Subject: camera aircraft for a grass range

We fit out a training range for one customer, whose wardens must look over the ground before each exercise. They need a small unarmed fixed-wing camera aircraft, flown within sight. There is no runway, only rough grass. We expect to take 20 a year.

It carries our block camera, 28 × 28 × 34 mm with a lens 18 mm long in front and 75 g in all, which must turn 150° either way and tilt from level ahead to straight down. We want 20 minutes at 20 m/s. Our chargers and spares suit 21.6 V packs and 900 W motors. Aim for 7 kg ready to fly. Span may reach 3.2 m, but no piece may exceed 1.5 m when it is packed in the van. Allow for 4 g in gusts, drizzle, and −10 to 40 °C.

The site's catapult stays. It pulls 10 g and lets go at 18 m/s. Its shuttle has a 12 mm cross bar between fork cheeks that take an 8 mm tongue. A rear cup takes a 12 mm round stud; the stud's end sits 694 mm behind the bar and 94 mm above it. Shuttle and rail are 120 mm wide.

The aircraft must come down on the grass, fit to fly again, with no more than 35 g on the electronics. The crew must be able to cut the motor by hand from outside, and to charge without opening the body.

We are aiming at about €9,000 each, without the ground station. The maker is a small prototype workshop. It cannot laminate composites, and 20 a year will not pay for steel moulds.

Please send us a layout, and tell us plainly where you miss a target.

## Design

**What the catapult, the gusts and the grass ask**

The aim is 7 kg, but I size the loads for 8 kg until the pieces are weighed.

- Launch: 8 kg at 10 g is about 780 N, on a bar 207 mm below the thrust line. The rear stud takes 780 × 207/694 plus the weight's share of 32 N, or about 260 N.
- Gust: 4 g is 314 N of lift. The front wing carries 62% of it, so 97 N a panel in front and 60 N behind.
- Release at 18 m/s: with 0.61 m² of wing the lift coefficient is 78.5/(198 × 0.61) = 0.65, but the front wing, with 62% of the weight on 0.31 m², needs 0.79. Its margin before the stall isn't shown: the section's greatest lift has yet to be worked out.

**Where wings, propeller and landing gear go**

| Choice | Alternative | Why it loses |
|---|---|---|
| Two wings in tandem, 2.50 and 2.87 m span | One wing of 3.2 m, chord 192 mm, with a tail | 157 N at a 0.73 m lever puts 115 N·m into each root, against 54; its sleeve crosses the body near the balance point, where the parachute should hang |
| Folding pusher propeller | Propeller in the nose | It turns in front of the camera |
| Parachute from the belly | Belly landing | At an assumed stall speed of 15 m/s, 900 J must go into the grass, against 67 J at 4.1 m/s |
| | Parachute from the top | The aircraft lands on camera dome, launch tongue and fins |

The tandem layout costs two more wing roots. It also leaves the body free between stations 540 and 750, measured from the nose, for a parachute just behind the balance point.

The open propeller reaches 178 mm below the thrust line, and the stud's end lies at 113 mm. The blades would therefore hit the cup as the shuttle brakes. The aircraft leaves with the motor stopped and the blades folded. The fins stand 192 mm apart inside and straddle the 120 mm rail.

**Straight wings from stock**

The price decides the plan form: no sweep, taper or dihedral. Skins are then 0.75 mm ABS sheet, bent hot along straight lines without a mould for each panel. Spars are bought 12 mm square carbon tube with a 10 mm bore, which makes the wing 13.7 mm thick. All four panels share one control surface, servo, horn and cover.

Each panel slides 150 mm onto a 9.92 mm carbon rod. At the front sleeve's mouth 97 N × 553 mm = 54 N·m, or 560 MPa, about half of what such rod commonly bears. Where the rod ends, the tube alone carries about 40 N·m at 193 MPa. A 4 mm pin sets the incidence, and one M4 screw from above holds the panel.

**Turning the surfaces and the camera**

- Elevators and ailerons: full dynamic pressure at 20 m/s gives 245 Pa × 0.025 m² × 0.014 m = 0.09 N·m. The servo's rated 0.2 N·m becomes 0.3 N·m through a 10 mm arm and 15 mm horn. A cloth strip is the hinge.
- Camera: 75 g hung 10 mm off its axis asks 0.007 N·m. Each direct-drive motor gives 0.05 N·m on its own bearings, so no gears are needed. An aluminium yoke joins the two, and the pan motor's plate hangs on four rubber dampers.
- Propeller: 42 A at 430 rpm/V gives 0.93 N·m, direct to a 14-inch propeller. The motor's bearings carry it, on an aluminium mount bolted to a 4 mm firewall.

**Getting the canopy out and the aircraft down**

A spring pushes a piston with 40 N packed and 9 N after 73 mm. That is 1.8 J, which throws the pack at about 3.4 m/s. The hatch loads its latch pin with 40 × 84/160 = 21 N. The servo has a peak of 0.8 N·m on a 10 mm arm, or 80 N, to draw the pin 13 mm.

The bridle pulls on a cross bobbin at station 552, close to the balance point at about 546 (an estimate). I allow 600 N for the opening, still to be tested.

The aircraft lands on its back. Four foam pads of 90 × 20 mm crush at 0.23 MPa, or 1,656 N together. The body without its flexing wings is 5.6 kg and brings 47 J, so it stops in about 29 mm at 30 g. The pads give 18 mm and the turf must give the rest.

**Carrying the launch pull into a plastic body**

The tongue hands 780 N × 92 mm = 72 N·m to a beech keel and two plywood webs. Bulkheads 312 mm apart react it with 230 N each. Behind them the belly is open for the parachute. There the plywood deck and the shells, with carbon longerons and aluminium rails bonded inside, join the two halves of the frame. ABS grows far more than carbon or wood, so shells and skins are bonded with elastic polyurethane.

| Pieces | Material | Process, and what it asks |
|---|---|---|
| Shells, top cover | ABS 1.6 mm | formed over a tool; no undercuts |
| Wing skins | ABS 0.75 mm | laser, hot bending; straight bends |
| Nose cap, tail cone, collars, ribs, tips, hatch, piston | PA12 | powder printing; play in holes |
| Bulkheads, keel plates, webs, deck | plywood | laser; flat, with tabs |
| Keels, false spars, edges, surfaces | beech, spruce | sawn; constant section |
| Fins | spruce | routed |
| Rails, tracks, battery tray, anchor plates | aluminium 5052-H32 | laser; few or no bends |
| Tongue, hub, motor mount, dome ring | aluminium 6061-T6 | milled or turned |
| Dome | polycarbonate | formed over a polished tool |

Bought: carbon stock, motors, servos, blades, parachute, battery, autopilot, radios and airspeed probe.

**Power, leads and hoses**

The pack holds 21.6 V × 7.5 Ah = 162 Wh. With a fifth kept back, 20 minutes allow a mean draw of 389 W. The motor's current passes through a plug in the port side, and pulling it cuts the motor. The main switch and charge socket sit low to starboard.

Motor leads run down the middle and signals along the sides in clips. Each wing root has a keyed plug. Two hoses run from the probe through the starboard collar to the airspeed sensor. Two belly scoops feed air along the motor controller.

**Building and servicing it**

1. Bond bulkheads, keels, webs, sleeves and ejector in a jig, and screw in the latch.
2. Close the shells over the frame and bond the collars.
3. Fit launch tongue, parachute, hatch, motor and tail.
4. Build the wing panels, plug them on and screw them.
5. Fit battery, avionics and nose, then the cover; propeller and arming plug go on last.

The cover comes off with 13 screws. The battery slides 40 mm either way to set the balance.

**Against the brief**

The model that follows does not yet have the extra landing foam named under the weak spots, nor a seal round the cover; it is not released until both are in and the foam is drop-tested, on hard ground and at −10 °C.

| Target | Verdict |
|---|---|
| 7 kg | Missed: the estimated groups add up to 7.8 kg (body 2.5, wings 2.2, battery 0.94, parachute 0.6, the rest 1.57). Lighter skins would have to be laminated, which the workshop cannot do: is 7.8 kg acceptable to you? |
| Span 3.2 m | Met: 2.87 m |
| Pieces 1.5 m | Met: rear panel 1.34 m, body 1.33 m with blades folded |
| Camera ±150°, level to straight down | Met in travel: ±170°, 0 to 90°; block and lens reach 39 mm from the centre of a dome of 53.5 mm inner radius; the level view aft is hidden, see below |
| 20 minutes at 20 m/s | Draw to be worked out against the 389 W, and against the lower figure that a pack at −10 °C allows, then tested |
| 21.6 V, 900 W | Met: 21.6 V pack for 60 A, 900 W motor at 42 A |
| Catapult interfaces | Nominal sizes met: 12.2 mm notch for the 12 mm bar, 8 mm tongue, 12 mm stud, its end 694 mm behind the bar and 94 mm above it; the tongue is anodised, because paint would add about 0.24 mm to it and take as much from the notch; the fits are to be tested |
| 10 g launch, 18 m/s release, 4 g gust | Sized for 8 kg; the margin before the stall at release is to be worked out, then all three tested |
| 35 g at landing | Missed on frozen or baked grass: stopping in the pads' 18 mm takes at least 4.1²/(2 × 0.018) = 467 m/s², or 48 g. On soft turf to be tested; 30 g worked out for the pads alone, in a level touchdown on all four. Tilt or drift loads them unevenly, and the drop test must cover both. Fit to fly again: not shown; the shock on wing roots and propeller blades must be worked out first |
| Drizzle, −10 to 40 °C | Open: the 0.6 mm gap round the cover needs a seal, which the model lacks; then to be tested |
| Motor cut and charging from outside | Met: plug at station 510 to port, charge socket at 478 to starboard |
| €9,000 | Not costed; straight wings, shared wing parts and stock spars serve it |
| 20 a year | Processes chosen for it; labour not costed |

Weak spots, all still open:

- Beyond about 100° of pan the dome's seat, and further aft the launch tongue, hide the level view, so the camera must look down there. Do you need it level? Then dome and gimbal must hang lower; the tongue still hides the view straight aft, beyond the 150° you ask for.
- The nose cap's and tail cone's rings lie right under the cover and do not give like the pads, so they take part of the landing.
- On hard ground the pads bottom out. Foam outside the cover, over the pads but clear of the cover's screws, must give the whole 29 mm by itself at the pads' load, because at the rings the cover cannot sink into the pads; it costs some drag. Its heights and areas have to be worked out together with the attitude in which the aircraft hangs. The cover drops 17 mm from the first pad to the last, so blocks of one height would not touch together. The pads' middle, at station 615, lies 69 mm behind the balance point, so an equal push on all four drives the nose down. And if the centre of gravity lies near the thrust line, the 6 mm between bobbin and balance point tilt the hanging aircraft by about 4°, or 49 mm from the first pad to the last.
- The plastic skins weigh more than laminate would; your answer on the 7.8 kg decides.
- The motor must start promptly after release; the time it has before the speed falls to the stall must be worked out.

design.py (build123d, millimetres) builds the pieces and their assembly, and ends with product, the parts list, where each made piece names the folder of its shop programs. Its other words: bodies: what moves as one, the first standing still; joins: how the copies of a body hold; joints: a tree, each at 0 in the pose drawn; after: joints that move first; holds_by: the pair that keeps a setting, or hand, or load; stops: copies that meet at the end of a range; loops: pins that close a linkage; springs: their two ends; cables: drawn only; order: each copy with the way it comes from, and how far; show: about six seconds of the product at work; stands: false if it is held, hung or bolted down; comes_out: pulls right out; yearly: how many are made in a year; spec: the ratings, loads, sizes and flows of such a product; drives: what moves each axis; tools: tool points with their payload; balances: it walks, flies, swims or balances. Part 1 of 4:

FILE: design.py
"""Tandem-wing camera aircraft, unarmed and battery driven: chin gimbal, folding pusher propeller, parachute in the belly.

The nose is at y = 0 and the body runs aft along +y; port is +x. Heights are taken from the thrust line."""

import functools
import math
from collections import namedtuple

from build123d import *


# ---------------------------------------------------------------- body
THRUST_Z = 340  # the fins' tips are the lowest points
NOSE_Y, BODY_R = 205, 116
TAIL_Y, TAIL_R = 1070, 95
WALL = 1.6
PRINT_WALL = 1.8
BOND = 0.1  # glue line
PAINT = 0.12  # primer and gloss
SLIP = 0.15  # play of a spigot, tab or pocket, a side
PRINT_PLAY = 0.3  # of a pin in a sintered hole
NOSE_POWER = 2.4
# station, depth under the thrust line, fullness of the chin
NOSE_ROWS = [(0.3, 6, 2), (2, 16, 2), (6, 25, 2.05), (13, 34, 2.15), (24, 43, 2.3), (38, 50, 2.55), (55, 57, 2.9), (75, 64, 3.2),
             (97, 72, 3.5), (119, 80, 3.5), (141, 89, 3.3), (163, 99, 2.8), (184, 108, 2.3), (NOSE_Y, BODY_R, 2)]
NOSE_HOLE_D, NOSE_HOLE_Z = 9, 17
FILTER_D, FILTER_T, FILTER_Y = 13, 6, 7  # foam behind the hole keeps rain and grit out of the dome
SPIGOT_L, SPIGOT_WALL = 16, 2
NOSE_SCREW_ANGLES, TAIL_SCREW_ANGLES = (70, 160), (80, 150)  # from the top, to each side
CONE_L, OUTLET_R = 68, 36
SEAM_ANGLE, SEAM_GAP, COVER_LAND = 43, 0.6, 1.05
TONGUE_Y, TONGUE_R, TONGUE_ANGLE = 118, 68, 60  # the cover's round front end
TONGUE_SCREW_Y, LUG_SCREW_Y, LUG_SCREW_ANGLE = 130, 939, 4
GPS_SCREW_SPOTS = [(30, 0), (75, 0), (55, 26), (55, -26)]  # station, angle
GPS_PAD, GPS_SPOTFACE = 3.5, 0.6
GPS_Y, GPS_Z, GPS_SIZE = 57, 48, (30, 30, 10)
VENT_Y, VENT_ANGLE, VENT_D = 800, 156, 25  # cooling inlets, which also drain
SCOOP_R, SCOOP_WALL, SCOOP_MOUTH, SCOOP_TAIL, SCOOP_FLANGE = 18, 1.2, 19, 30, 4  # two mouths of 440 mm2 take in 12 l/s at 20 m/s
ARMING_Y, ARMING_WINDOW, ARMING_R, ARMING_PITCH = 510, (24, 14), 3.5, 32  # XT90 panel socket
XT90_SIZE, XT90_PITCH = (10.2, 20.8), 11
SWITCH_Y, CHARGE_Y, SWITCH_ANGLE, SWITCH_THREAD, CHARGE_THREAD = 502, 478, -118, 6, 8  # main switch and charge socket
STUB_Y, STUB_ANGLE, STUB_HOLE = 420, 165, 6.5  # video antenna under the belly

# ---------------------------------------------------------------- frame
PLY = 3
FRAME_YS = (225, 540, 750, 938)
FIREWALL_Y, FIREWALL_T = 1046, 4
FRAME_RING, WINDOW_R = 17, 7
LOOM_X, LOOM_Z, LOOM_H, BATTERY_WAY_Z = 54, 46, 18, 52  # the windows for the leads to the power board, and the top of the battery's
# The aircraft lands on its back at 4.1 m/s. The cover gives onto four foam pads: 18 in them and 11 in soft turf stop the body at 30 g, with 420 N on each.
PAD_W, PAD_H, PAD_T, PAD_R, PAD_TAB_PITCH, CROWN_SLOPE = 90, 26, 20, 95, 48, 18
LUG_W, LUG_H = 28, 8
RAIL_ANGLE, RAIL_LEG, RAIL_T, RAIL_BEND = 42, 12, 1.2, 7  # rails under the cover's seams
RAIL_L, RAIL_PITCH, RAIL_SCREWS, RAIL_HOLE_AT = 824, 180, 5, 6.4
LONGERON_ANGLE, LONGERON = 139, (10, 2)
KEEL_W, KEEL_H, KEEL_FLAT = 22, 10, 8
KEEL_PLATE_X, SADDLE_X, PLATE_H, TAB_W = 30, 40, 28, 16
WEB_TOP, WEB_KNEE, WEB_END_H, WEB_TAB, WEB_TAB_AT = -70, 340, 27, 10, 21  # webs beside the keel take the catapult's moment to two bulkheads
TRACK_X, TRACK_Z, TRACK_W, TRACK_H, TRACK_T, TRACK_Y = 50, 0, 20, 14, 1.2, 110  # channels that carry the trays, and reach over the gimbal
SILL_Z, WAY_X, WAY_Z = -4, 36, (-44, -20)  # the windows over and between the tracks
TRAY_SCREW_YS, DAMPER_YS = (160, 250), (412, 522)
TRAY_T, TRAY_W, TRAY_TRAVEL, TRAY_LIP, TRAY_RELIEF = 2, 116, 40, (60, 12), 2.4
# In the middle of its travel the battery balances the aircraft at y = 546, 18% of a chord ahead of the neutral point.
BATTERY_SIZE, BATTERY_Y = (70, 170, 39), 170
STRAP_W, STRAP_T, STRAP_PITCH = 20, 1.2, 80
DAMPER_D, DAMPER_H = 10, 12
SHELF_T, SHELF_RIM = 2, 9
PILOT_PITCH, PILOT_AT = 30.5, (0, 485)  # 30.5 mm flight controller pattern, M3
BOARD_SIZE, BOARD_T, BOARD_CORNER, BOARD_HOLES, SPACER_H = (84, 140), 1.6, 3, (74, 130), 8
XT60_PITCH, HEADER_X = 7.2, -37
# middles of the board's sockets
SOCKETS = {"battery": (12, -50), "arming": (27, -12), "motor": (12, 45), "autopilot": (-16, -63), "backup": (-19, -51), "switch": (-5, -51), "charge": (-5, -32), "gimbal": (-5, 63),
           "port elevator": (HEADER_X, -44), "starboard elevator": (HEADER_X, -30), "latch": (HEADER_X, 2),
           "throttle": (HEADER_X, 20), "port aileron": (HEADER_X, 34), "starboard aileron": (HEADER_X, 48)}
ESC_SIZE, ESC_Y, ESC_TIE_PITCH, TIE_W, TIE_T, TIE_HOLE = (36, 14, 76), 860, 48, 3.6, 1.1, 4.5  # on the rear keel, in the stream from the scoops
PHASE_PITCH, PHASE_Z, GROMMET_Z, GROMMET_HOLE, GROMMET_BORE, LATCH_LEAD_HOLE = 12, -59, -73, 8, 5.3, 6
CLIP_SPOTS, CLIP_BASE, CLIP_BORE, CLIP_H = [(320, 95), (410, 95), (860, 80)], 12, 10, 7.5  # station and angle, to each side
COMPASS_Y, COMPASS_ANGLE, COMPASS_SIZE = 360, -68, (12, 16, 6)  # away from the battery and its leads

# ---------------------------------------------------------------- launch pylon
PYLON_Y, PYLON_ROOT, PYLON_DEPTH, PYLON_T = 250, 90, 116, 8
PYLON_LEAD, PYLON_TIP, PYLON_FOOT = 26, 34, 22  # the tip stands ahead of the root
PYLON_BOLTS, HOOK_R, HOOK_AT = (17, 45, 73), 6.1, 92  # the notch has 0.2 play on the shuttle's 12 mm bar
SHOE_D, SHOE_L, SHOE_AT = 30, 22, 105
DOUBLER_T = 3
# The shuttle's fork holds the pylon's flanks against roll, and its rear cup takes this stud, against pitch and yaw.
STUD_Y, STUD_D, STUD_L, STUD_ROUND, STUD_THREAD = 958, 12, 15, 4, 9

# ---------------------------------------------------------------- wings
Wing = namedtuple("Wing", "chord y z incidence root tip pin inner")  # y, z: the spar; root, tip, inner (the collar's inner face): along x
FRONT = Wing(chord=125, y=246, z=-62, incidence=3, root=150, tip=1250, pin=45, inner=87)
REAR = Wing(chord=105, y=991, z=50, incidence=1.5, root=112, tip=1435, pin=35, inner=74)
SKIN = 0.75
SPAR, JOINER_D, JOINER_PLAY, JOINER_REACH = 12, 10, 0.08, 150
NOSE_BENDS, CROWN_ANGLE, LAND = [(50, 14), (2, 121), (13, 25)], 20, 1  # inside radius and angle; a flat between two bends
BACK_ANGLE, EDGE_T = 11.5, 1.2
RIB_T, TIP_L, FALSE_SPAR = 8, 40, 5
# outboard, set-back of the leading edge, shares of the chord and of the thickness
TIP_ROWS = [(0, 0, 1, 1), (12, 0, 0.95, 0.99), (23, 0.2, 0.86, 0.95), (32, 1, 0.72, 0.85), (37.5, 3, 0.55, 0.62), (TIP_L, 8, 0.34, 0.25)]
TENON_L, TENON_WALL, TIP_WALL = 25, 1.5, 1.1  # root ribs and tips reach into the skin on both sides of the spar
COLLAR_STEP = 1.5
PIN_D, PIN_L = 4, 16
PLUG_AT, PLUG_D, PLUG_FLAT, SOCKET_FLOAT = (11, -2), 6, 0.5, 0.4  # from the spar's centre; the flat keys plug and socket
HOSE_AT, HOSE_D, HOSE_PITCH, DUCT_D, DUCT_BEND = (-13, -1), 3, 3.4, 7.4, 10
RETAINER_AT, RETAINER_L, TANG_W, TANG_T, TANG_L = (9, 23), 16, 14, 6, 17  # the wing's screw, inboard of the root and behind the spar, and the tang that it pins
RETAINER_BOSS = (10, 3.5)  # diameter and depth of the flat seat for the screw's head, where a rear collar's back slopes away under it
SLEEVE_SHORT = 3  # a sleeve ends so far inside its collar's face
CHANNEL = (8, 7)  # cable way behind the spar
FLAP_CHORD, FLAP_L, FLAP_GAP, FLAP_END_GAP, FLAP_BEVEL, FLAP_RANGE = 28, 900, 0.6, 1, 24, 20
STRIP_W, STRIP_T = 14, 0.3
SERVO_SIZE, SERVO_AXIS, SERVO_NECK = (20, 22, 8), 4, 3  # 8 mm wing servo
ARM, HORN, LINK, LEVER_T, EYE_D, EYE_W, BALL_D, BALL_W = 10, 15, 34, 2, 6, 2.4, 4.5, 3.2
HORN_TAB, HORN_SLOT = (7, 17), 2.2
BAY_L, WINDOW_L, WINDOW_Y, WINDOW_CORNER, LID_SCREW = 68, 63, (-9, 21), 3, (27, 9)
PITOT_X, PITOT_D, PITOT_L, PITOT_END = -135, 4, 131, -26
FAIRING_D, FAIRING_L, FAIRING_Y = 20, 70, -38
BLADE_AERIAL_X, BLADE_AERIAL, AERIAL_HOLE = -785, (7, 32, 175), 4.2
AERIAL_FOOT, AERIAL_PITCH, AERIAL_SEAT_L = (30, 12, 1.2), 22, 40

# ---------------------------------------------------------------- fins
FIN_X, FIN_Y, FIN_TOP, FIN_CHORD, FIN_T = 96, 1072, 30, 60, 6
FIN_FLAT, FIN_NOSE, FIN_EDGE = (11, 38), 2, 1.6
FIN_BOSS_D, FIN_BOSS_AT, FIN_SCREW_PITCH = 38, (25, 9), 18  # behind the leading edge, height

# ---------------------------------------------------------------- dome and gimbal
SEAT_Y, SEAT_Z, SEAT_TILT, SEAT_R = 125, -87, 20, 68
DOME_R, DOME_T, DOME_DROP, DOME_FLANGE_R, DOME_DRAFT = 55, 1.5, 10, 60, 3
GASKET_T, GASKET_FREE = 1.6, 2
RING_LIP, RING_BORE_R, RING_SCREW_R, RING_SCREWS = 2, 56, 64, 6
CAMERA, CAMERA_FRONT, LENS = (28, 34, 28), 14, (20, 18)
CAMERA_X = -11.5  # the camera balances the tilt motor about the pan axis
CRADLE_SIDE, CRADLE_TOP, CRADLE_W, CAMERA_SCREW_X = 4.5, 2.5, 26, (-8, 8)
TILT_MOTOR, PAN_MOTOR = (28, 10, 6, 5, 16), (35, 12, 8, 7, 20)  # across, rotor, stator, bore, screw circle
YOKE_T, YOKE_W, YOKE_Z, YOKE_CABLE_Z = 2, 28, 38, 26.5
GIMBAL_PLATE_T, GIMBAL_DAMPER_PITCH, BEAM = 2, 54, (9, 8)

# ---------------------------------------------------------------- parachute
CHUTE_Y, TUBE_D, TUBE_WALL, TUBE_Z, DECK_Z, DECK_W = 652, 110, 2, -83, 30, 116
DECK_VENTS, DECK_VENT_D, DECK_VENT_CIRCLE = 6, 24, 72  # 31% of the piston's area: the suction behind it stays under 2 N
PISTON_Z, PISTON_CROWN, PISTON_PLAY = -17, 3, 0.6
STOP_Z, STOP_HEAD, STOP_SLOT = 21, 5.5, 6  # two screw heads in the piston's skirt run in slots of the tube, whose mouth is clear
SPRING_D, SPRING_WIRE, SPRING_COILS, SPRING_FREE, SPRING_GUIDE_D = 34, 2, 10, 138, 28  # 40 N packed, 9 N at the stop: 1.8 J throw the pack at 3.4 m/s
PACK_D, PACK_Z = 104, -90
HATCH_YS, HATCH_ANGLE, HATCH_CORNER, HATCH_GAP = (544, 730), 33, 7.5, 0.8
HATCH_RANGE, BUMPER_D, BUMPER_FACE, BUMPER_H = 182, 12, 10, 6  # the airstream lays the hatch flat under the belly, out of the bridle's way
HINGE_Y, HINGE_DROP, KNUCKLE_R, KNUCKLE_W, HINGE_W, HINGE_PIN = 736, 6, 3.5, 24, 40, 3
HINGE_SCREW_YS, HINGE_FOOT, HINGE_DOUBLER_T = (761, 789), 3, 2
LATCH_Z, LATCH_THROW, LATCH_PIN_D, LATCH_PIN_L, LATCH_FLAT = -70, 42, 5, 32, 1.5
LATCH_SERVO_SIZE = (30, 26, 10)
KEEPER_AT, KEEPER_T, KEEPER_R, KEEPER_LEAD, PIN_LEAD = 60.2, 5, 5, 1.5, 0.8
KEEPER_FLOAT = 1.6  # the keeper's slot, fore and aft of the pin
SIGHT_X, SIGHT_D = -8.5, 6  # the pin's point shows through this hole when the hatch is locked
LATCH_SCREWS, LATCH_BASE = [(38, -4), (66, -4)], 7
BOBBIN_Y, BOBBIN_Z, BOBBIN_D, BOBBIN_BORE = 552, -87, 9, 4.2  # the bridle pulls 6 behind the estimated balance point, so the aircraft hangs near level, perhaps 4 degrees nose down
ANCHOR_T, ANCHOR_H, ANCHOR_SCREW_YS = 2, 15, (480, 530)

# ---------------------------------------------------------------- propeller
MOUNT_L, MOUNT_D, MOUNT_BORE, MOUNT_FLANGE, MOUNT_T, MOUNT_CIRCLE, MOUNT_HOLE = 50, 42, 39, 66, 3, 55, 14
MOTOR_D, MOTOR_L, MOTOR_CIRCLE, SHAFT_D, SHAFT_L = 50, 52, 30, 8, 39  # four M4 on a 30 mm circle
PEG_PITCH, PEG_D, PEG_L = 18, 3, 4
HUB_W, HUB_T, PIVOT_X, PIVOT_Y, PIVOT_R = 26, 16, 22, 20, 7
BLADE_T, BLADE_PLAY, BLADE_ROOT_R, SLOT_X = 8, 0.1, 5.95, 16  # 8 mm folding blade root, 3 mm pin
# from the pivot, chord, thickness, pitch angle
BLADE_ROWS = [(9, 7.6, 11.4, 0), (30, 22, 5, 32), (60, 30, 3.4, 22), (100, 27, 2.4, 15), (135, 19, 1.6, 12), (156, 6, 0.8, 10)]
SPINNER_D, SPINNER_L, SPINNER_THREAD, TOMMY_AT, TOMMY_D = 28, 36, 14, 25, 4

# thread: clearance hole, pitch
CLEAR = {2: 2.4, 2.5: 2.9, 3: 3.4, 4: 4.5}
PITCH = {2: 0.4, 2.5: 0.45, 3: 0.5, 4: 0.7, 6: 1, 8: 1.25}
TAP_DRILL = {2: 1.6, 4: 3.3, 8: 6.8}
CLINCH_HOLE, TAPPING_PILOT = 4.2, 1.7


# ================================================================ worked-out sizes and places
def sin(a):
    return math.sin(math.radians(a))


def cos(a):
    return math.cos(math.radians(a))


def tan(a):
    return math.tan(math.radians(a))


SIDES = (1, -1)
UP = (Align.CENTER, Align.CENTER, Align.MIN)
DOWN = (Align.CENTER, Align.CENTER, Align.MAX)
OVER = Rot(180, 0, 0)
TO_AFT, TO_NOSE = Rot(-90, 0, 0), Rot(90, 0, 0)  # where z points
SIDEWAYS = Plane.YZ.location
SLOPE = (BODY_R - TAIL_R) / (TAIL_Y - NOSE_Y)


def to_side(side):
    return Rot(0, 90 * side, 0)


def body_r(y):
    if y < NOSE_Y:
        return BODY_R * math.sqrt(1 - (1 - y / NOSE_Y) ** NOSE_POWER)
    return BODY_R - SLOPE * (y - NOSE_Y)


def body_slope(y):
    return math.degrees(math.atan2(body_r(y + 0.1) - body_r(y - 0.1), 0.2))


def on_body(y, angle, depth=0):
    """A place on the skin, at an angle from the top toward port: z points outward and y aft."""
    return Rot(0, angle, 0) * Pos(0, y, body_r(y)) * Rot(body_slope(y), 0, 0) * Pos(0, 0, -depth)


def round_circle(d, count=4, first=45):
    return [Rot(0, 0, first + 360 * k / count) * Pos(d / 2, 0, 0) for k in range(count)]


def corners(w, h):
    return [Pos(i * w / 2, j * h / 2, 0) for j in (-1, 1) for i in SIDES]


def walk(point, heading, steps, offset=0):
    """Flats (length) and right-hand bends (radius, angle) from a point: the points of each line or arc, offset to the left."""
    here, runs = Vector(*point) + Vector(-sin(heading), cos(heading)) * offset, []
    for step in steps:
        if isinstance(step, tuple):
            radius, angle = step[0] + offset, step[1]
            centre = here + Vector(sin(heading), -cos(heading)) * radius
            runs.append([here, *(centre + Vector(-sin(heading - a), cos(heading - a)) * radius for a in (angle / 2, angle))])
            heading -= angle
        else:
            runs.append([here, here + Vector(cos(heading), sin(heading)) * step])
        here = runs[-1][-1]
    return runs


# The wing's section, about the spar's centre: flat underside, round nose, flat crown over the spar, straight back.
CORE_H = SPAR + 2 * BOND
UNDER_Z = -CORE_H / 2 - SKIN
NOSE_STEPS = [step for bend in NOSE_BENDS for step in (bend, LAND)]
CROWN_R = (CORE_H - walk((0, 0), 180, NOSE_STEPS)[-1][-1].Y) / (1 - cos(CROWN_ANGLE))
NOSE_RUNS = walk((0, 0), 180, [*NOSE_STEPS, (CROWN_R, CROWN_ANGLE)])
UNDER_START = -SPAR / 2 - NOSE_RUNS[-1][-1].X
LEAD_Y = UNDER_START + NOSE_RUNS[2][0].X - NOSE_BENDS[1][0] * (1 - sin(NOSE_BENDS[0][1])) - SKIN
FLAP_T = EDGE_T + FLAP_CHORD * tan(BACK_ANGLE)
HINGE_Z = UNDER_Z + FLAP_T
SERVO_Z = -SPAR / 2 + SERVO_SIZE[2] / 2
LINK_DROP = (SERVO_Z - ARM) - (HINGE_Z - HORN)
LINK_RUN = math.sqrt(LINK**2 - LINK_DROP**2)
EYE_X = (LEVER_T + BALL_W) / 2


def edge_y(wing):
    return LEAD_Y + wing.chord


def hinge_y(wing):
    return edge_y(wing) - FLAP_CHORD


def servo_y(wing):
    return hinge_y(wing) + FLAP_GAP / 2 - LINK_RUN


def panel_l(wing):
    return wing.tip - wing.root - RIB_T - TIP_L


def core_l(wing):
    return (panel_l(wing) - BAY_L) / 2 - TENON_L


def fixed_edge_l(wing):
    return (panel_l(wing) - FLAP_L) / 2 - FLAP_END_GAP


def sleeve_l(wing):
    return 2 * (wing.root - SLEEVE_SHORT)


def skin_steps(wing, end, offset=0):
    """The inside of the skin, from y = end on the underside round the nose and back to y = end."""
    run = edge_y(wing) - SPAR / 2
    back_r = (run * tan(BACK_ANGLE) - (-2 * UNDER_Z - EDGE_T)) / (1 / cos(BACK_ANGLE) - 1) - SKIN
    last = (end - SPAR / 2 - (back_r + offset) * sin(BACK_ANGLE)) / cos(BACK_ANGLE)
    return [end - UNDER_START, *NOSE_STEPS, (CROWN_R, CROWN_ANGLE), SPAR, (back_r, BACK_ANGLE), last]


def on_wing(wing, x=0):
    return Pos(x, wing.y, wing.z) * Rot(-wing.incidence, 0, 0)


def on_panel(wing, side, outboard=0):
    """The spar's centre in the middle of a panel, or so far outboard of it."""
    return on_wing(wing, side * (wing.root + RIB_T + panel_l(wing) / 2 + outboard))


def on_root(wing, side, spot, x):
    """A spot of the root's section, at x from the middle, with z pointing outboard."""
    return on_wing(wing, side * x) * Pos(0, *spot) * to_side(side)


def on_servo(wing, side):
    return on_panel(wing, side) * Pos(0, servo_y(wing), SERVO_Z)


def on_hinge(wing, side):
    return on_panel(wing, side) * Pos(0, hinge_y(wing) + FLAP_GAP / 2, HINGE_Z)


def on_retainer(wing, side):
    """The underside of a collar, on the axis of the wing's screw."""
    return on_wing(wing, side * (wing.root - RETAINER_AT[0])) * Pos(0, RETAINER_AT[1], UNDER_Z - COLLAR_STEP)


PANELS = [(wing, side) for wing in (FRONT, REAR) for side in SIDES]
AERIAL_AT = BLADE_AERIAL_X - on_panel(FRONT, -1).position.X
AERIAL_Y = (SPAR + CHANNEL[0]) / 2
AERIAL = on_panel(FRONT, -1) * Pos(AERIAL_AT, AERIAL_Y, 0)
PITOT = on_wing(FRONT, PITOT_X) * Pos(0, 0, HOSE_AT[1])

SEAM_SLOPE = math.degrees(math.atan(SLOPE * cos(SEAM_ANGLE)))
SEAM = Pos(0, NOSE_Y, BODY_R * cos(SEAM_ANGLE)) * Rot(-SEAM_SLOPE, 0, 0)
COVER = SEAM * Pos(0, 0, SEAM_GAP / 2)
COVER_L = TAIL_Y - NOSE_Y - 1
FRAME_END = FIREWALL_Y + FIREWALL_T
MID_Y = (FRAME_YS[0] + FRAME_END) / 2
RAILS = [on_body(MID_Y, side * RAIL_ANGLE, WALL + 0.05) * Rot(0, 0, 90 - 90 * side) for side in SIDES]
RAIL_HOLES = [Rot(0, -RAIL_BEND / 2, 0) * Pos(-RAIL_HOLE_AT, RAIL_PITCH * (k - RAIL_SCREWS // 2), 0) for k in range(RAIL_SCREWS)]
RAIL_NUTS = [rail * hole * Pos(0, 0, -RAIL_T) * OVER for rail in RAILS for hole in RAIL_HOLES]


def on_skin_over(place):
    """The same place, lifted along its z onto the outside of the body."""
    spot = place.position
    return place * Pos(0, 0, body_r(spot.Y) - math.hypot(spot.X, spot.Z))


LUG_SCREWS = [on_body(LUG_SCREW_Y, side * LUG_SCREW_ANGLE) for side in SIDES]
TONGUE_SCREW = on_body(TONGUE_SCREW_Y, 0)
COVER_SCREWS = [*(on_skin_over(rail * hole) for rail in RAILS for hole in RAIL_HOLES), *LUG_SCREWS, TONGUE_SCREW]
NOSE_SCREWS = [on_body(NOSE_Y + SPIGOT_L / 2, side * a) for side in SIDES for a in NOSE_SCREW_ANGLES]
TAIL_SCREWS = [on_body(TAIL_Y - SPIGOT_L / 2, side * a) for side in SIDES for a in TAIL_SCREW_ANGLES]
UNDER_SKIN = Pos(0, 0, -WALL - SLIP)
TAIL_INSERTS = [place * UNDER_SKIN * Pos(0, 0, -SLOPE * SPIGOT_L / 2 - 0.1) for place in TAIL_SCREWS]
GPS_SCREWS = [on_body(y, a, GPS_SPOTFACE) for y, a in GPS_SCREW_SPOTS]
GPS_BOSSES = [on_body(y, a, GPS_PAD) for y, a in GPS_SCREW_SPOTS]
ARMING = on_body(ARMING_Y, 90)
ARMING_HOLES = [ARMING * Pos(0, side * ARMING_PITCH / 2, 0) for side in SIDES]
STUB = on_body(STUB_Y, STUB_ANGLE)
SWITCH, CHARGE = on_body(SWITCH_Y, SWITCH_ANGLE), on_body(CHARGE_Y, SWITCH_ANGLE)
VENTS = [on_body(VENT_Y, side * VENT_ANGLE) for side in SIDES]
CLIPS = [on_body(y, side * a, WALL + 0.2) * Rot(0, 180, 0) for side in SIDES for y, a in CLIP_SPOTS]
COMPASS = on_body(COMPASS_Y, COMPASS_ANGLE, WALL + 0.2) * Rot(0, 180, 0)

FRONT_KEEL_L = HATCH_YS[0] - 1 - FRAME_YS[0]
REAR_KEEL_L = FRAME_END - HATCH_YS[1] - 2
FRONT_KEEL = on_body(FRAME_YS[0], 180, WALL + BOND) * Rot(0, 180, 0)
REAR_KEEL = on_body(HATCH_YS[1] + 2, 180, WALL + BOND) * Rot(0, 180, 0)
PYLON = on_body(PYLON_Y, 180)
PYLON_HOLES = [PYLON * Pos(0, y, 0) for y in PYLON_BOLTS]
KEEL_TOP = Pos(0, 0, -WALL - BOND - KEEL_H) * Rot(0, 180, 0)
PYLON_SCREWS = [hole * KEEL_TOP * Pos(0, 0, DOUBLER_T) for hole in PYLON_HOLES]
SHOE = PYLON * Pos(0, -PYLON_LEAD, SHOE_AT) * TO_NOSE
SHOE_SEAT = 10
STUD = on_body(STUD_Y, 180)


def crown_z(back):
    """The flat top of the bulkhead whose rear face is at that station."""
    return body_r(back + PAD_T / 2) - WALL - PAD_H - PLY


PAD_SHELVES = [Pos(0, y + PLY / 2, crown_z(y + PLY)) for y in FRAME_YS]
PADS = [shelf * Pos(0, PAD_T / 2, PLY) * TO_NOSE for shelf in PAD_SHELVES]
WEB_X = KEEL_W / 2 + BOND + PLY / 2
TRACK_L = FRAME_YS[1] + PLY - TRACK_Y
TRACK_NUTS = [Pos(side * TRACK_X, y, TRACK_Z - TRACK_T) * OVER for side in SIDES for y in (*TRAY_SCREW_YS, *DAMPER_YS)]
TRAY = Pos(0, BATTERY_Y, TRACK_Z)
TRAY_SCREWS = [Pos(side * TRACK_X, y, TRACK_Z + TRAY_T) for side in SIDES for y in TRAY_SCREW_YS]
SHELF_DAMPERS = [Pos(side * TRACK_X, y, TRACK_Z) for side in SIDES for y in DAMPER_YS]
SHELF_Z = TRACK_Z + DAMPER_H
SHELF_TOP = SHELF_Z + SHELF_T
PILOT_HOLES = [Pos(*PILOT_AT, SHELF_Z) * c * OVER for c in corners(PILOT_PITCH, PILOT_PITCH)]
# boxes on the tray: middle, size
RADIO, VIDEO, RECEIVER = ((-28, 440), (26, 44, 9)), ((6, 430), (30, 30, 10)), ((-42, 492), (18, 34, 7))
AIRSPEED, BACKUP = ((-20, 521), (20, 16, 9)), ((42, 470), (18, 52, 12))
BOARD_Y = (FRAME_YS[1] + PLY + FRAME_YS[2]) / 2 + 5
BOARD_Z = DECK_Z + PLY + SPACER_H
SPACERS = [Pos(0, BOARD_Y, DECK_Z + PLY) * c for c in corners(*BOARD_HOLES)]
ESC = on_body(ESC_Y, 180) * KEEL_TOP * TO_NOSE
TIE_DEPTH = KEEL_H / 2 - math.sqrt(TIE_HOLE**2 - TIE_W**2) / 2
TIE_HOLES = [REAR_KEEL.inverse() * ESC * Pos(KEEL_W / 2, -KEEL_H / 2, end * ESC_TIE_PITCH / 2) * to_side(1) for end in SIDES]
GROMMETS = [Pos(k * PHASE_PITCH, FRAME_YS[3] + PLY / 2, GROMMET_Z) * TO_AFT for k in (-1, 0, 1)]

SEAT = Pos(0, SEAT_Y, SEAT_Z) * Rot(-SEAT_TILT, 0, 0)
RING_T = GASKET_T + DOME_T + RING_LIP
RING_HOLES = round_circle(2 * RING_SCREW_R, RING_SCREWS, 0)
GIMBAL = Pos((SEAT * Pos(0, 0, -DOME_DROP)).position)
CRADLE_X = CAMERA[0] / 2 + 0.3 + CRADLE_SIDE
YOKE_X = CAMERA_X + CRADLE_X + TILT_MOTOR[1] + TILT_MOTOR[2]
PLATE_Z = YOKE_Z + PAN_MOTOR[1] + PAN_MOTOR[2]
BEAM_Z = PLATE_Z + GIMBAL_PLATE_T + DAMPER_H
CRADLE = GIMBAL * Pos(CAMERA_X, 0, 0)
TILT = CRADLE * Pos(CRADLE_X, 0, 0) * to_side(1)
PAN = GIMBAL * Pos(0, 0, YOKE_Z)
GIMBAL_DAMPERS = [GIMBAL * Pos(0, 0, BEAM_Z) * c * OVER for c in corners(GIMBAL_DAMPER_PITCH, GIMBAL_DAMPER_PITCH)]
CRADLE_SEAT = 2.2

CHUTE = Pos(0, CHUTE_Y, 0)
SPRING_L = DECK_Z - PISTON_Z - PISTON_CROWN
EJECT = PISTON_Z - PACK_Z
PISTON_R = (TUBE_D - 2 * TUBE_WALL - PISTON_PLAY) / 2
PISTON = CHUTE * Pos(0, 0, PISTON_Z)
PISTON_STOPS = [CHUTE * Pos(side * (PISTON_R - 0.2), 0, STOP_Z) * to_side(side) for side in SIDES]
STOP_SLOT_ZS = (STOP_Z - EJECT + (STOP_SLOT - STOP_HEAD) / 2 - TUBE_Z, STOP_Z + 1 - TUBE_Z)  # the centres of its ends, from the tube's mouth
HINGE = Pos(0, HINGE_Y, -body_r(HINGE_Y) - HINGE_DROP)
HINGE_HOLES = [on_body(y, 180) for y in HINGE_SCREW_YS]
BUMPER = on_body(HINGE_Y + (2 * HINGE_DROP - BUMPER_H) / tan(HATCH_RANGE) - BUMPER_FACE / 2, 180)
LATCH_EYE = (ARM * sin(LATCH_THROW), -ARM * cos(LATCH_THROW))
LATCH_STROKE = 2 * LATCH_EYE[0]
LATCH_BACK = SERVO_NECK + LATCH_SERVO_SIZE[0]
LATCH = Pos(KEEPER_AT, FRAME_YS[1] + PLY + LATCH_BACK, LATCH_Z - LATCH_EYE[1]) * Rot(0, 0, 90)
LATCH_PIN_X = LEVER_T / 2 - LATCH_FLAT
LATCH_PIN = LATCH * Pos(LATCH_PIN_X, LATCH_EYE[0] + LINK - EYE_D / 2, LATCH_EYE[1]) * TO_AFT
LATCH_INSERTS = [LATCH * Pos(-LATCH_BACK, y, z) * to_side(-1) for y, z in LATCH_SCREWS]
KEEPER_Y = LATCH_PIN.position.Y
LATCH_LEAD = LATCH * Pos(-LATCH_BACK, 8, 0)
ANCHOR_X = WEB_X + PLY / 2
BOBBIN = Pos(0, BOBBIN_Y, BOBBIN_Z)
BOBBIN_L = 2 * ANCHOR_X
BOBBIN_ENDS = [BOBBIN * to_side(side) * Pos(0, 0, ANCHOR_X + ANCHOR_T) for side in SIDES]
ANCHOR_SCREWS = [Pos(side * (ANCHOR_X + ANCHOR_T), y, BOBBIN_Z) * to_side(side) for side in SIDES for y in ANCHOR_SCREW_YS]

MOUNT = Pos(0, FRAME_END, 0) * TO_AFT
MOTOR = MOUNT * Pos(0, 0, MOUNT_L)
HUB = Pos(0, FRAME_END + MOUNT_L + MOTOR_L, 0)
BLADES = [HUB * Rot(0, turn, 0) * Pos(PIVOT_X, PIVOT_Y, 0) for turn in (0, 180)]
FIN_L = THRUST_Z + FIN_TOP
FIN_HOLES = [Pos(side * FIN_X, FIN_Y + FIN_BOSS_AT[0], FIN_BOSS_AT[1] + k * FIN_SCREW_PITCH / 2) * to_side(side) for side in SIDES for k in (1, -1)]


# ================================================================ shared shapes
def block(x, y, z, mode=Mode.ADD):
    """A box between the given limits, in the part that is being built."""
    add(Solid.make_box(abs(x[1] - x[0]), abs(y[1] - y[0]), abs(z[1] - z[0]), Plane(origin=(min(x), min(y), min(z)))), mode=mode)


def peg(place, d, z, mode=Mode.ADD):
    """A cylinder between two heights along a place's z, in the part that is being built."""
    add(place * Solid.make_cylinder(d / 2, abs(z[1] - z[0]), Plane(origin=(0, 0, min(z)))), mode=mode)


def bore(place, d, z):
    peg(place, d, z, Mode.SUBTRACT)


def insert_hole(place, d=3, length=4):
    """The seat of a heat-set insert, and room under it for the screw's tip."""
    bore(place, d + 1, (1, -length - 2))


def chain(runs):
    return [Edge.make_three_point_arc(*run) if len(run) == 3 else Edge.make_line(*run) for run in runs]


def turned(profile, axis=Axis.Z):
    """A polygon of (radius, length) points, revolved."""
    with BuildPart() as part:
        with BuildSketch(Plane.XZ if axis == Axis.Z else Plane.XY):
            Polygon(*profile, align=None)
        revolve(axis=axis)
    return part.part


def barrel(depth, y0, y1):
    """The body's cone between two stations, so deep under the skin."""
    return turned([(0, y0), *((BODY_R - SLOPE * (y - NOSE_Y) - depth, y) for y in (y0, y1)), (0, y1)], Axis.Y)


def sleeve_of(depth, wall, y0, y1):
    r0, r1 = (BODY_R - SLOPE * (y - NOSE_Y) - depth for y in (y0, y1))
    return turned([(r0, y0), (r1, y1), (r1 - wall, y1), (r0 - wall, y0)], Axis.Y)


def wing_section(wing, offset, y0=-60, y1=None):
    """The wing's section, offset outward from the inside of the skin, between two chord stations."""
    end = edge_y(wing) if offset > 0 else hinge_y(wing)
    runs = walk((end, -CORE_H / 2), 180, skin_steps(wing, end, offset), offset)
    with BuildSketch() as section:
        add(Face(Wire(chain([*runs, [runs[-1][-1], runs[0][0]]]))))
        with Locations((y0, 0)):
            Rectangle((end + 1 if y1 is None else y1) - y0, 40, align=(Align.MIN, Align.CENTER), mode=Mode.INTERSECT)
    return section.sketch


def spanwise(section, length):
    with BuildPart() as part:
        with BuildSketch(Plane.YZ):
            add(section)
        extrude(amount=length / 2, both=True)
    return part.part


def belt(circles):
    """The outline drawn taut round circles (x, y, radius), which are listed anticlockwise."""
    normals = []
    for (x0, y0, r0), (x1, y1, r1) in zip(circles, circles[1:] + circles[:1]):
        normals.append(math.degrees(math.atan2(y1 - y0, x1 - x0) - math.acos((r0 - r1) / math.hypot(x1 - x0, y1 - y0))))
    arcs = []
    for (x, y, r), start, end in zip(circles, normals[-1:] + normals, normals):
        arcs.append([Vector(x + r * cos(a), y + r * sin(a)) for a in (start + (end - start) % 360 * k / 2 for k in range(3))])
    return Face(Wire(chain([run for arc, following in zip(arcs, arcs[1:] + arcs[:1]) for run in (arc, [arc[-1], following[0]])])))


def spigot_outline(play=0):
    """What of a root collar passes through the shell: round the hoses' duct, the sleeve and the servo's lead."""
    flanks = [(end * (SPAR / 2 - 1), 0, SPAR / 2 + 1.5 + play) for end in (-1, 1)]
    return belt([(*HOSE_AT, DUCT_D / 2 + 1.3 + play), *flanks, (*PLUG_AT, 4.5 + play), *flanks[::-1]])


def keyed(d, z0, z1):
    """A cylinder along z with a flat on its +y side."""
    with BuildPart() as body:
        with BuildSketch(Plane.XY.offset(z0)):
            Circle(d / 2)
            with Locations((0, d / 2 - PLUG_FLAT)):
                Rectangle(d, d, align=(Align.CENTER, Align.MIN), mode=Mode.SUBTRACT)
        extrude(amount=z1 - z0)
    return body.part


def lead_in(place, d, size):
    """Countersinks the mouth of a hole that runs against a place's z, in the part that is being built."""
    add(place * Solid.make_cone(d / 2 - 0.5, d / 2 + size, size + 0.5, Plane(origin=(0, 0, -size - 0.5))), mode=Mode.SUBTRACT)


def root_slot(wing):
    """The slot in a shell for a collar's spigot, in y and z."""
    return Pos(wing.y, wing.z) * Rot(0, 0, -wing.incidence) * spigot_outline(0.3)


def hatch_outline(gap=0):
    """The belly opening, seen from the side."""
    y0, y1 = HATCH_YS[0] + gap, HATCH_YS[1] - gap
    with BuildSketch() as outline:
        Polygon((y0, -130), (y1, -130), *((y, -body_r(y) * cos(HATCH_ANGLE) - gap / 2) for y in (y1, y0)), align=None)
        fillet(outline.vertices().sort_by(Axis.Y)[-2:], HATCH_CORNER)
    return outline.sketch


def tongue_edges():
    """The port half of the cover's front end, in the plane of the seam: from the tip to the shells."""
    tip = TONGUE_Y - NOSE_Y
    on_tip = [Vector(TONGUE_R * sin(a), tip + TONGUE_R * (1 - cos(a))) for a in (0, TONGUE_ANGLE / 2, TONGUE_ANGLE)]
    side = Edge.make_tangent_arc(on_tip[-1], (cos(TONGUE_ANGLE), sin(TONGUE_ANGLE)), (BODY_R * sin(SEAM_ANGLE), 0))
    return [Edge.make_three_point_arc(*on_tip), side]


def cover_outline(gap=0):
    half = BODY_R * sin(SEAM_ANGLE)
    with BuildSketch() as outline:
        with BuildLine():
            add(tongue_edges())
            Polyline((half, 0), (half, COVER_L), (0, COVER_L))
            mirror(about=Plane.YZ)
        make_face()
        if gap:
            offset(amount=gap)
    return outline.sketch


def back_of_body(depth, y0=100, y1=TAIL_Y + 6):
    """The round upper body, nose and cone, so deep under the skin."""
    with BuildPart() as part:
        with BuildSketch(Plane.YZ):
            with BuildLine():
                ys = [y0 + (NOSE_Y - y0) * k / 7 for k in range(8)]
                nose = [(y + depth * sin(body_slope(y)) * (y < NOSE_Y), -body_r(y) + depth * cos(body_slope(y))) for y in ys]
                Spline(*nose)
                Polyline(nose[-1], (y1, -body_r(y1) + depth), (y1, 0), (nose[0][0], 0), nose[0])
            make_face()
        revolve(axis=Axis.Y)
    return part.part


def nose_body(wall=0):
    """The nose through its rows: round above, full below. With a wall: the room inside."""
    sections = []
    for y, depth, fullness in NOSE_ROWS:
        slope = body_slope(y) if y < NOSE_Y else 0
        r, depth = body_r(y) - wall * cos(slope), depth - wall * cos(slope)
        y += wall * sin(slope) + (1 if wall and y == NOSE_Y else 0)
        reach = [(abs(cos(15 * k)) ** fullness + abs(sin(15 * k)) ** fullness) ** (-1 / fullness) for k in range(13)]
        chin = [Vector(-r * q * cos(15 * k), y, -depth * q * sin(15 * k)) for k, q in enumerate(reach)]
        ways = [Vector(0, 0, way * depth * math.pi / 12) for way in (-1, 1)]
        sections.append(Wire([Edge.make_three_point_arc((r, y, 0), (0, y, r), (-r, y, 0)), Edge.make_spline(chin, ways, parameters=list(range(13)), scale=False)]))
    return Solid.make_loft(sections)


# ================================================================ body
def shell_holes(side):
    """Place and size of each hole that is drilled square to a shell."""
    holes = [(place, CLEAR[3]) for place in NOSE_SCREWS + TAIL_SCREWS + ARMING_HOLES + HINGE_HOLES] + [(place, CLEAR[4]) for place in (*PYLON_HOLES, STUD)]
    holes += [*((place, VENT_D) for place in VENTS), (STUB, STUB_HOLE), (SWITCH, SWITCH_THREAD + 0.5), (CHARGE, CHARGE_THREAD + 0.5)]
    return [(place, d) for place, d in holes if place.position.X * side > -SLIP]


def arming_window():
    with BuildSketch() as window:
        with Locations((ARMING_Y, 0)):
            RectangleRounded(ARMING_WINDOW[0] + 0.8, ARMING_WINDOW[1] + 0.6, ARMING_R)
    return window.sketch


def make_shell(side):
    with BuildPart() as shell:
        with BuildSketch(Plane.YZ):
            front, back = NOSE_Y + SEAM_GAP / 2, TAIL_Y - SEAM_GAP / 2
            Polygon(*[(y, depth - body_r(y)) for y, depth in ((front, 0), (back, 0), (back, WALL), (front, WALL))], align=None)
        revolve(axis=Axis((0, 0, 0), (0, -1, 0)), revolution_arc=180)
        split(bisect_by=Plane.YZ.offset(SLIP), keep=Keep.TOP)
        split(bisect_by=Plane(SEAM * Pos(0, 0, -SEAM_GAP / 2)), keep=Keep.BOTTOM)
        with BuildSketch(Plane.YZ.offset(-1)):
            add([root_slot(FRONT), root_slot(REAR), hatch_outline()])
            if side > 0:
                add(arming_window())
        extrude(amount=BODY_R + 5, mode=Mode.SUBTRACT)
        if side < 0:
            mirror(about=Plane.YZ, mode=Mode.REPLACE)
        for place, d in shell_holes(side):
            bore(place, d, (2, -WALL - 2))
    return shell.part


def cover_half(y):
    return (BODY_R - SLOPE * y) * sin(SEAM_ANGLE) - COVER_LAND


def make_top_cover():
    own = COVER.inverse()
    with BuildPart() as cover:
        add(own * back_of_body(0))
        add(own * back_of_body(WALL, 95, TAIL_Y + 8), mode=Mode.SUBTRACT)
        extrude(cover_outline(), amount=60, dir=(0, 0, 1), mode=Mode.INTERSECT)
        with BuildSketch():  # a land along both edges
            Polygon(*[(side * cover_half(y), y) for side in SIDES for y in (-NOSE_Y, TAIL_Y)[::side]], align=None)
        extrude(amount=60, dir=(0, 0, 1), mode=Mode.INTERSECT)
        for place in COVER_SCREWS:
            bore(own * place, CLEAR[3], (2, -WALL - 2))
    return cover.part


NOSE_HOLE = Pos(0, 0, NOSE_HOLE_Z) * TO_AFT


def make_nose_cap():
    with BuildPart() as room:
        add(nose_body(PRINT_WALL))
        add(sleeve_of(-8, 8 + WALL + SLIP + SPIGOT_WALL + 1.5, NOSE_Y - 5, NOSE_Y + 3), mode=Mode.SUBTRACT)
        # two beams carry the gimbal
        middle = GIMBAL.position
        for y in (middle.Y - GIMBAL_DAMPER_PITCH / 2, middle.Y + GIMBAL_DAMPER_PITCH / 2):
            block((-130, 130), (y - BEAM[0] / 2, y + BEAM[0] / 2), (middle.Z + BEAM_Z, middle.Z + BEAM_Z + BEAM[1]), Mode.SUBTRACT)
        for place in GPS_BOSSES:
            bore(place, 10, (0, 6))
        bore(NOSE_HOLE, FILTER_D + 4, (-1, FILTER_Y + FILTER_T + 1))
    with BuildPart() as cap:
        add(nose_body())
        add(room.part, mode=Mode.SUBTRACT)
        extrude(SEAM * Pos(0, 0, -SEAM_GAP / 2) * cover_outline(SEAM_GAP), amount=60, dir=(0, 0, 1), mode=Mode.SUBTRACT)
        add(sleeve_of(WALL + SLIP, SPIGOT_WALL, NOSE_Y - 3, NOSE_Y + SPIGOT_L))
        for place in NOSE_SCREWS:
            peg(place * UNDER_SKIN, 9, (-0.5, -7.5))
            insert_hole(place * UNDER_SKIN)
        # lug under the cover's front screw
        add(TONGUE_SCREW * Solid.make_box(12, 32, 5, Plane(origin=(-6, -26, -7.6))))
        peg(TONGUE_SCREW * UNDER_SKIN, 8, (0, -7.5))
        insert_hole(TONGUE_SCREW * UNDER_SKIN)
        # seat of the dome
        bore(SEAT, 2 * SEAT_R - 2, (-10, 16))
        rim = [(DOME_R - DOME_T, 0), (SEAT_R, 0), (SEAT_R, 13), (SEAT_R - 2, 13), (SEAT_R - 2, 2.5), (DOME_R - DOME_T, 2.5)]
        add(SEAT * turned(rim))
        for place in RING_HOLES:
            peg(SEAT * place, 7.4, (1, 7.5))
            insert_hole(SEAT * place * OVER, 2.5)
        # shelf of the gimbal's controller
        top = GIMBAL * Pos(0, 0, BEAM_Z + BEAM[1])
        add(top * Solid.make_box(44, GIMBAL_DAMPER_PITCH, 2, Plane(origin=(-22, -GIMBAL_DAMPER_PITCH / 2, -2))))
        bore(top, 14, (1, -3))
        for place in GIMBAL_DAMPERS:
            insert_hole(place, 3, 4)
        for place in GPS_SCREWS:
            bore(place, 6.4, (0, 3))
            bore(place, CLEAR[3], (1, -GPS_PAD - 1))
        bore(NOSE_HOLE, NOSE_HOLE_D, (-1, FILTER_Y + 1))
        bore(NOSE_HOLE, FILTER_D, (FILTER_Y, FILTER_Y + FILTER_T + 2))
    return cap.part


def make_inlet_filter():
    with BuildPart() as pad:
        Cylinder(FILTER_D / 2 - 0.05, FILTER_T, align=UP)
    return pad.part


def make_gps_bracket():
    with BuildPart() as bracket:
        feet = [(place * Pos(0, 0, -7.5)).position for place in GPS_BOSSES]
        with BuildSketch(Plane.XY.offset(GPS_Z)):
            add(belt([(feet[k].X, feet[k].Y, 6) for k in (0, 2, 1, 3)]))
        extrude(amount=-2.5)
        for place, foot in zip(GPS_BOSSES, feet):
            peg(Pos(foot.X, foot.Y, 0), 5, (GPS_Z - 1, foot.Z))
            peg(place, 8, (0, -9))
            insert_hole(place)
    return bracket.part


def make_tail_cone():
    end = TAIL_Y + CONE_L
    with BuildPart() as room:
        with BuildSketch():
            with BuildLine():
                inner = TAIL_R - WALL - SLIP - SPIGOT_WALL
                TangentArc((TAIL_R - PRINT_WALL, TAIL_Y + 5), (OUTLET_R, end - PRINT_WALL), tangent=(-0.12, 1))
                Polyline((OUTLET_R, end - PRINT_WALL), (OUTLET_R, end + 1), (0, end + 1), (0, TAIL_Y - 1), (inner, TAIL_Y - 1), (inner, TAIL_Y + 3), (TAIL_R - PRINT_WALL, TAIL_Y + 5))
            make_face()
        revolve(axis=Axis.Y)
    with BuildPart() as cone:
        with BuildSketch():
            with BuildLine():
                TangentArc((TAIL_R, TAIL_Y), (OUTLET_R - 1, end), tangent=(-SLOPE, 1))
                Polyline((OUTLET_R - 1, end), (0, end), (0, TAIL_Y), (TAIL_R, TAIL_Y))
            make_face()
        revolve(axis=Axis.Y)
        for side in SIDES:
            peg(Pos(0, FIN_Y + FIN_BOSS_AT[0], FIN_BOSS_AT[1]) * to_side(side), FIN_BOSS_D, (50, FIN_X))
        add(room.part, mode=Mode.SUBTRACT)
        r, front = TAIL_R - WALL - SLIP, TAIL_Y - SPIGOT_L
        add(turned([(r - 0.6, front), (r, front + 2), (r, TAIL_Y + 2), (r - SPIGOT_WALL - 0.5, TAIL_Y + 2), (r - SPIGOT_WALL - 0.5, front)], Axis.Y))
        for place in TAIL_INSERTS:
            peg(place, 9, (-0.5, -7.5))
            insert_hole(place)
        for place in FIN_HOLES:
            peg(place, 10, (-1, -12))
            insert_hole(place, 4, 8)
    return cone.part


def make_cover_lug():
    """Lies in the rear landing pad, and gives with it."""
    shelf = PAD_SHELVES[3].position
    with BuildPart() as lug:
        block((-LUG_W / 2, LUG_W / 2), (shelf.Y - PAD_T / 2, shelf.Y + PAD_T / 2), (shelf.Z + PLY + PAD_H - LUG_H, BODY_R))
        add(barrel(WALL + SLIP, shelf.Y - PAD_T, shelf.Y + PAD_T), mode=Mode.INTERSECT)
        for place in LUG_SCREWS:
            insert_hole(place * UNDER_SKIN)
    return lug.part


def scoop_half(more=0):
    """Half of a scoop's plan, so much larger at its side and tail."""
    with BuildSketch() as half:
        with BuildLine():
            tail = EllipticalCenterArc((0, 0), SCOOP_R + more, SCOOP_TAIL + more)
            Polyline(tail @ 0, (SCOOP_R + more, -SCOOP_MOUTH), (0, -SCOOP_MOUTH), tail @ 1)
        make_face()
    return half.sketch


def make_air_scoop():
    """About its hole in the shell. A cowl locates it in the hole, and turns the air aft along the motor controller."""
    own, ys, cowl = on_body(VENT_Y, 0).inverse(), (VENT_Y - 50, VENT_Y + 50), VENT_D / 2 - SLIP
    with BuildPart() as scoop:
        with BuildSketch(Plane.XY.offset(-5)):
            add(scoop_half(SCOOP_FLANGE))
            mirror(about=Plane.YZ)
        extrude(amount=10)
        add(own * barrel(-BOND - SCOOP_WALL, *ys), mode=Mode.INTERSECT)
        revolve(scoop_half(), axis=Axis.Y)
        revolve(scoop_half(-SCOOP_WALL), axis=Axis.Y, mode=Mode.SUBTRACT)
        block((1 - SCOOP_R, SCOOP_R - 1), (-SCOOP_MOUTH, 0), (-3, 1))
        add(own * barrel(-BOND, *ys), mode=Mode.SUBTRACT)
        bore(Pos(), 2 * (cowl - SCOOP_WALL), (-3, 2))
        with BuildSketch(Plane.XZ):
            Circle(cowl)
            Circle(cowl - SCOOP_WALL, mode=Mode.SUBTRACT)
            with Locations((2, 0.5)):
                Rectangle(VENT_D, VENT_D, align=(Align.MIN, Align.MAX), mode=Mode.INTERSECT)
        revolve(axis=Axis((0, 0, 0), (0, 0, -1)), revolution_arc=180)
    return scoop.part


# ================================================================ frame
def frame_outline(back):
    """A bulkhead whose rear face is at that station, notched for rails, longerons and keel, and cut down under the cover."""
    r, flat = body_r(back) - WALL - 2 * BOND, PAD_W / 2 + PLY
    crown = [(flat, crown_z(back)), (flat + 19, crown_z(back) + 19 * tan(CROWN_SLOPE)), (flat + 19, BODY_R)]
    notches = [(side * RAIL_ANGLE, 2 * RAIL_LEG + 1, RAIL_T + 0.9) for side in SIDES]
    notches += [(side * LONGERON_ANGLE, LONGERON[0] + 2 * SLIP, LONGERON[1] + 0.1) for side in SIDES] + [(180, KEEL_W + 2 * SLIP, KEEL_H + 0.05)]
    with BuildSketch() as outline:
        Circle(r)
        for angle, width, depth in notches:
            with Locations(Rot(0, 0, -angle) * Pos(0, r)):
                Rectangle(width, 2 * depth, mode=Mode.SUBTRACT)
        Polygon(*crown, *((-x, z) for x, z in reversed(crown)), align=None, mode=Mode.SUBTRACT)
    return outline.sketch


def window(back, x, z):
    """A round-cornered window between the given limits, inside a bulkhead's ring."""
    with BuildSketch() as opening:
        with Locations(Rot(0, 0, -90)):
            Circle(body_r(back) - WALL - FRAME_RING)
        with Locations((sum(x) / 2, sum(z) / 2)):
            Rectangle(x[1] - x[0], z[1] - z[0], mode=Mode.INTERSECT)
        fillet([v for v in opening.vertices() if abs(v.X) > 0.01], WINDOW_R)
    return opening.sketch


def web_tab_z(k):
    return WEB_TAB_AT - round(body_r(FRAME_YS[k]))

def make_bulkhead(k):
    back, wide = FRAME_YS[k] + PLY, (-150, 150)
    loom, under_deck = ((-LOOM_X, LOOM_X), (LOOM_Z - LOOM_H / 2, LOOM_Z + LOOM_H / 2)), DECK_Z - 8
    windows = [[(wide, (SILL_Z, BATTERY_WAY_Z)), ((-WAY_X, WAY_X), WAY_Z)],
               [((-WAY_X, WAY_X), (WAY_Z[0], under_deck)), loom],
               [((10, 150), (-54, under_deck)), ((-150, -10), (-54, under_deck)), loom],
               [(wide, (-150, REAR.z - PLATE_H / 2 - 4))]][k]
    with BuildPart() as bulkhead:
        with BuildSketch():
            add(frame_outline(back))
            add([window(back, x, z) for x, z in windows], mode=Mode.SUBTRACT)
            with Locations((0, crown_z(back))), GridLocations(PAD_TAB_PITCH, 0, 2, 1):
                Rectangle(TAB_W, 2 * PLY)
            if k in (0, 1):
                # each track sits astride a tongue
                with Locations(*[(side * TRACK_X, TRACK_Z - TRACK_H) for side in SIDES]):
                    Rectangle(TRACK_W + 2 * SLIP, TRACK_H + SLIP, align=(Align.CENTER, Align.MIN), mode=Mode.SUBTRACT)
                    RectangleRounded(TRACK_W - 2 * (TRACK_T + BOND), 2 * (TRACK_H - TRACK_T - BOND), TRACK_T)
                with Locations(*[(side * WEB_X, web_tab_z(k)) for side in SIDES]):
                    Rectangle(PLY + 2 * BOND, WEB_TAB + 2 * BOND, mode=Mode.SUBTRACT)
                with Locations(*[(side * KEEL_PLATE_X, FRONT.z) for side in SIDES]):
                    Rectangle(PLY + 2 * BOND, TAB_W + 2 * BOND, mode=Mode.SUBTRACT)
            if k == 0:
                with Locations((0, FRONT.z - 4)):
                    Circle(12, mode=Mode.SUBTRACT)
            if k in (1, 2):
                with Locations(*[(side * DECK_W / 4, DECK_Z + PLY / 2) for side in SIDES]):
                    Rectangle(TAB_W + 2 * BOND, PLY + 2 * BOND, mode=Mode.SUBTRACT)
            if k == 1:
                with Locations(*[(place.position.X, place.position.Z) for place in LATCH_INSERTS]):
                    Circle(CLEAR[3] / 2, mode=Mode.SUBTRACT)
                with Locations((LATCH_LEAD.position.X, LATCH_LEAD.position.Z)):
                    Circle(LATCH_LEAD_HOLE / 2, mode=Mode.SUBTRACT)
                with Locations(*[(side * (ANCHOR_X + ANCHOR_T / 2), BOBBIN_Z) for side in SIDES]):
                    Rectangle(ANCHOR_T + 2 * BOND, ANCHOR_H + 2 * BOND, mode=Mode.SUBTRACT)
            if k == 3:
                with Locations(*[(side * SADDLE_X, REAR.z) for side in SIDES]):
                    Rectangle(PLY + 2 * BOND, TAB_W + 2 * BOND, mode=Mode.SUBTRACT)
                # an upstand carries the motor's leads
                with Locations((0, GROMMET_Z)):
                    RectangleRounded(2 * PHASE_PITCH + 18, 18, 4)
                with Locations((0, GROMMET_Z)), GridLocations(PHASE_PITCH, 0, 3, 1):
                    Circle(GROMMET_HOLE / 2, mode=Mode.SUBTRACT)
        extrude(amount=PLY)
    return bulkhead.part


def make_firewall():
    with BuildPart() as firewall:
        with BuildSketch():
            add(frame_outline(FRAME_END))
            with Locations(*round_circle(MOUNT_CIRCLE)):
                Circle(CLEAR[4] / 2, mode=Mode.SUBTRACT)
            Circle(MOUNT_BORE / 2 - 3, mode=Mode.SUBTRACT)
            with Locations(*[Rot(0, 0, a) * Pos(-PHASE_Z, 0) for a in (0, 180, 225, 270, 315)]):
                Circle(17, mode=Mode.SUBTRACT)
            with Locations(*[(side * SADDLE_X, REAR.z) for side in SIDES]):
                Rectangle(PLY + 2 * BOND, TAB_W + 2 * BOND, mode=Mode.SUBTRACT)
        extrude(amount=FIREWALL_T)
    return firewall.part


def make_pad_shelf():
    with BuildPart() as shelf:
        with BuildSketch():
            RectangleRounded(PAD_W + 4, PAD_T, 2)
            with GridLocations(PAD_TAB_PITCH, 0, 2, 1):
                Rectangle(TAB_W + 2 * BOND, PLY + 2 * BOND, mode=Mode.SUBTRACT)
        extrude(amount=PLY)
    return shelf.part


def make_landing_pad(lug=False):
    with BuildPart() as pad:
        with BuildSketch():
            Rectangle(PAD_W, PAD_H + 1, align=(Align.CENTER, Align.MIN))
            with Locations((0, PAD_H - PAD_R)):
                Circle(PAD_R, mode=Mode.INTERSECT)
            if lug:
                with Locations((0, PAD_H)):
                    Rectangle(LUG_W + 2 * BOND, 2 * LUG_H, mode=Mode.SUBTRACT)
        extrude(amount=PAD_T)
    return pad.part


def saddle(wing, y0, y1, last_tab, lightening):
    """A plate between two bulkheads that carries a wing's sleeve; drawn about the spar's centre."""
    with BuildPart() as plate:
        with BuildSketch():
            with Locations((y0 - wing.y, 0)):
                Rectangle(y1 - y0, PLATE_H, align=(Align.MIN, Align.CENTER))
            with Locations((y0 - PLY - wing.y, 0)):
                Rectangle(y1 - y0 + PLY + last_tab, TAB_W, align=(Align.MIN, Align.CENTER))
            Rectangle(SPAR + 2 * BOND, SPAR + 2 * BOND, rotation=-wing.incidence, mode=Mode.SUBTRACT)
            for y, length in lightening:
                with Locations((y, 0)):
                    SlotOverall(length, PLATE_H - 16, mode=Mode.SUBTRACT)
        extrude(amount=PLY)
    return plate.part


def make_keel_plate():
    return saddle(FRONT, FRAME_YS[0] + PLY, FRAME_YS[1], PLY, [(74 + 60 * k, 48) for k in range(4)])


def make_keel_web():
    """Stands beside the keel, with a tab in each bulkhead; drawn in the body's own y and z."""
    ends = (FRAME_YS[0] + PLY, FRAME_YS[1])
    feet = [(y, WALL + 1 - body_r(y)) for y in ends]
    with BuildPart() as web:
        with BuildSketch():
            Polygon(*feet, (ends[1], feet[1][1] + WEB_END_H), (WEB_KNEE, WEB_TOP), (ends[0], WEB_TOP), align=None)
            with Locations(*[(y, web_tab_z(k)) for k, y in enumerate(ends)]):
                Rectangle(2 * PLY, WEB_TAB)
            with Locations(*[(y, BOBBIN_Z) for y in ANCHOR_SCREW_YS]):
                Circle(BOBBIN_BORE / 2, mode=Mode.SUBTRACT)
        extrude(amount=PLY)
    return web.part


def make_saddle_plate():
    return saddle(REAR, FRAME_YS[3] + PLY, FIREWALL_Y, FIREWALL_T, [(-28, 24)])


def keel_section():
    rise = 0.7
    return [(-KEEL_FLAT / 2, 0), (KEEL_FLAT / 2, 0), (KEEL_W / 2, rise), (KEEL_W / 2, KEEL_H), (-KEEL_W / 2, KEEL_H), (-KEEL_W / 2, rise)]


def keel_holes(front):
    holes = [(place, CLEAR[4]) for place in PYLON_HOLES] if front else [*((place, CLEAR[3]) for place in HINGE_HOLES), (STUD, CLEAR[4])]
    return [(((FRONT_KEEL if front else REAR_KEEL).inverse() * place).position.Y, d) for place, d in holes]
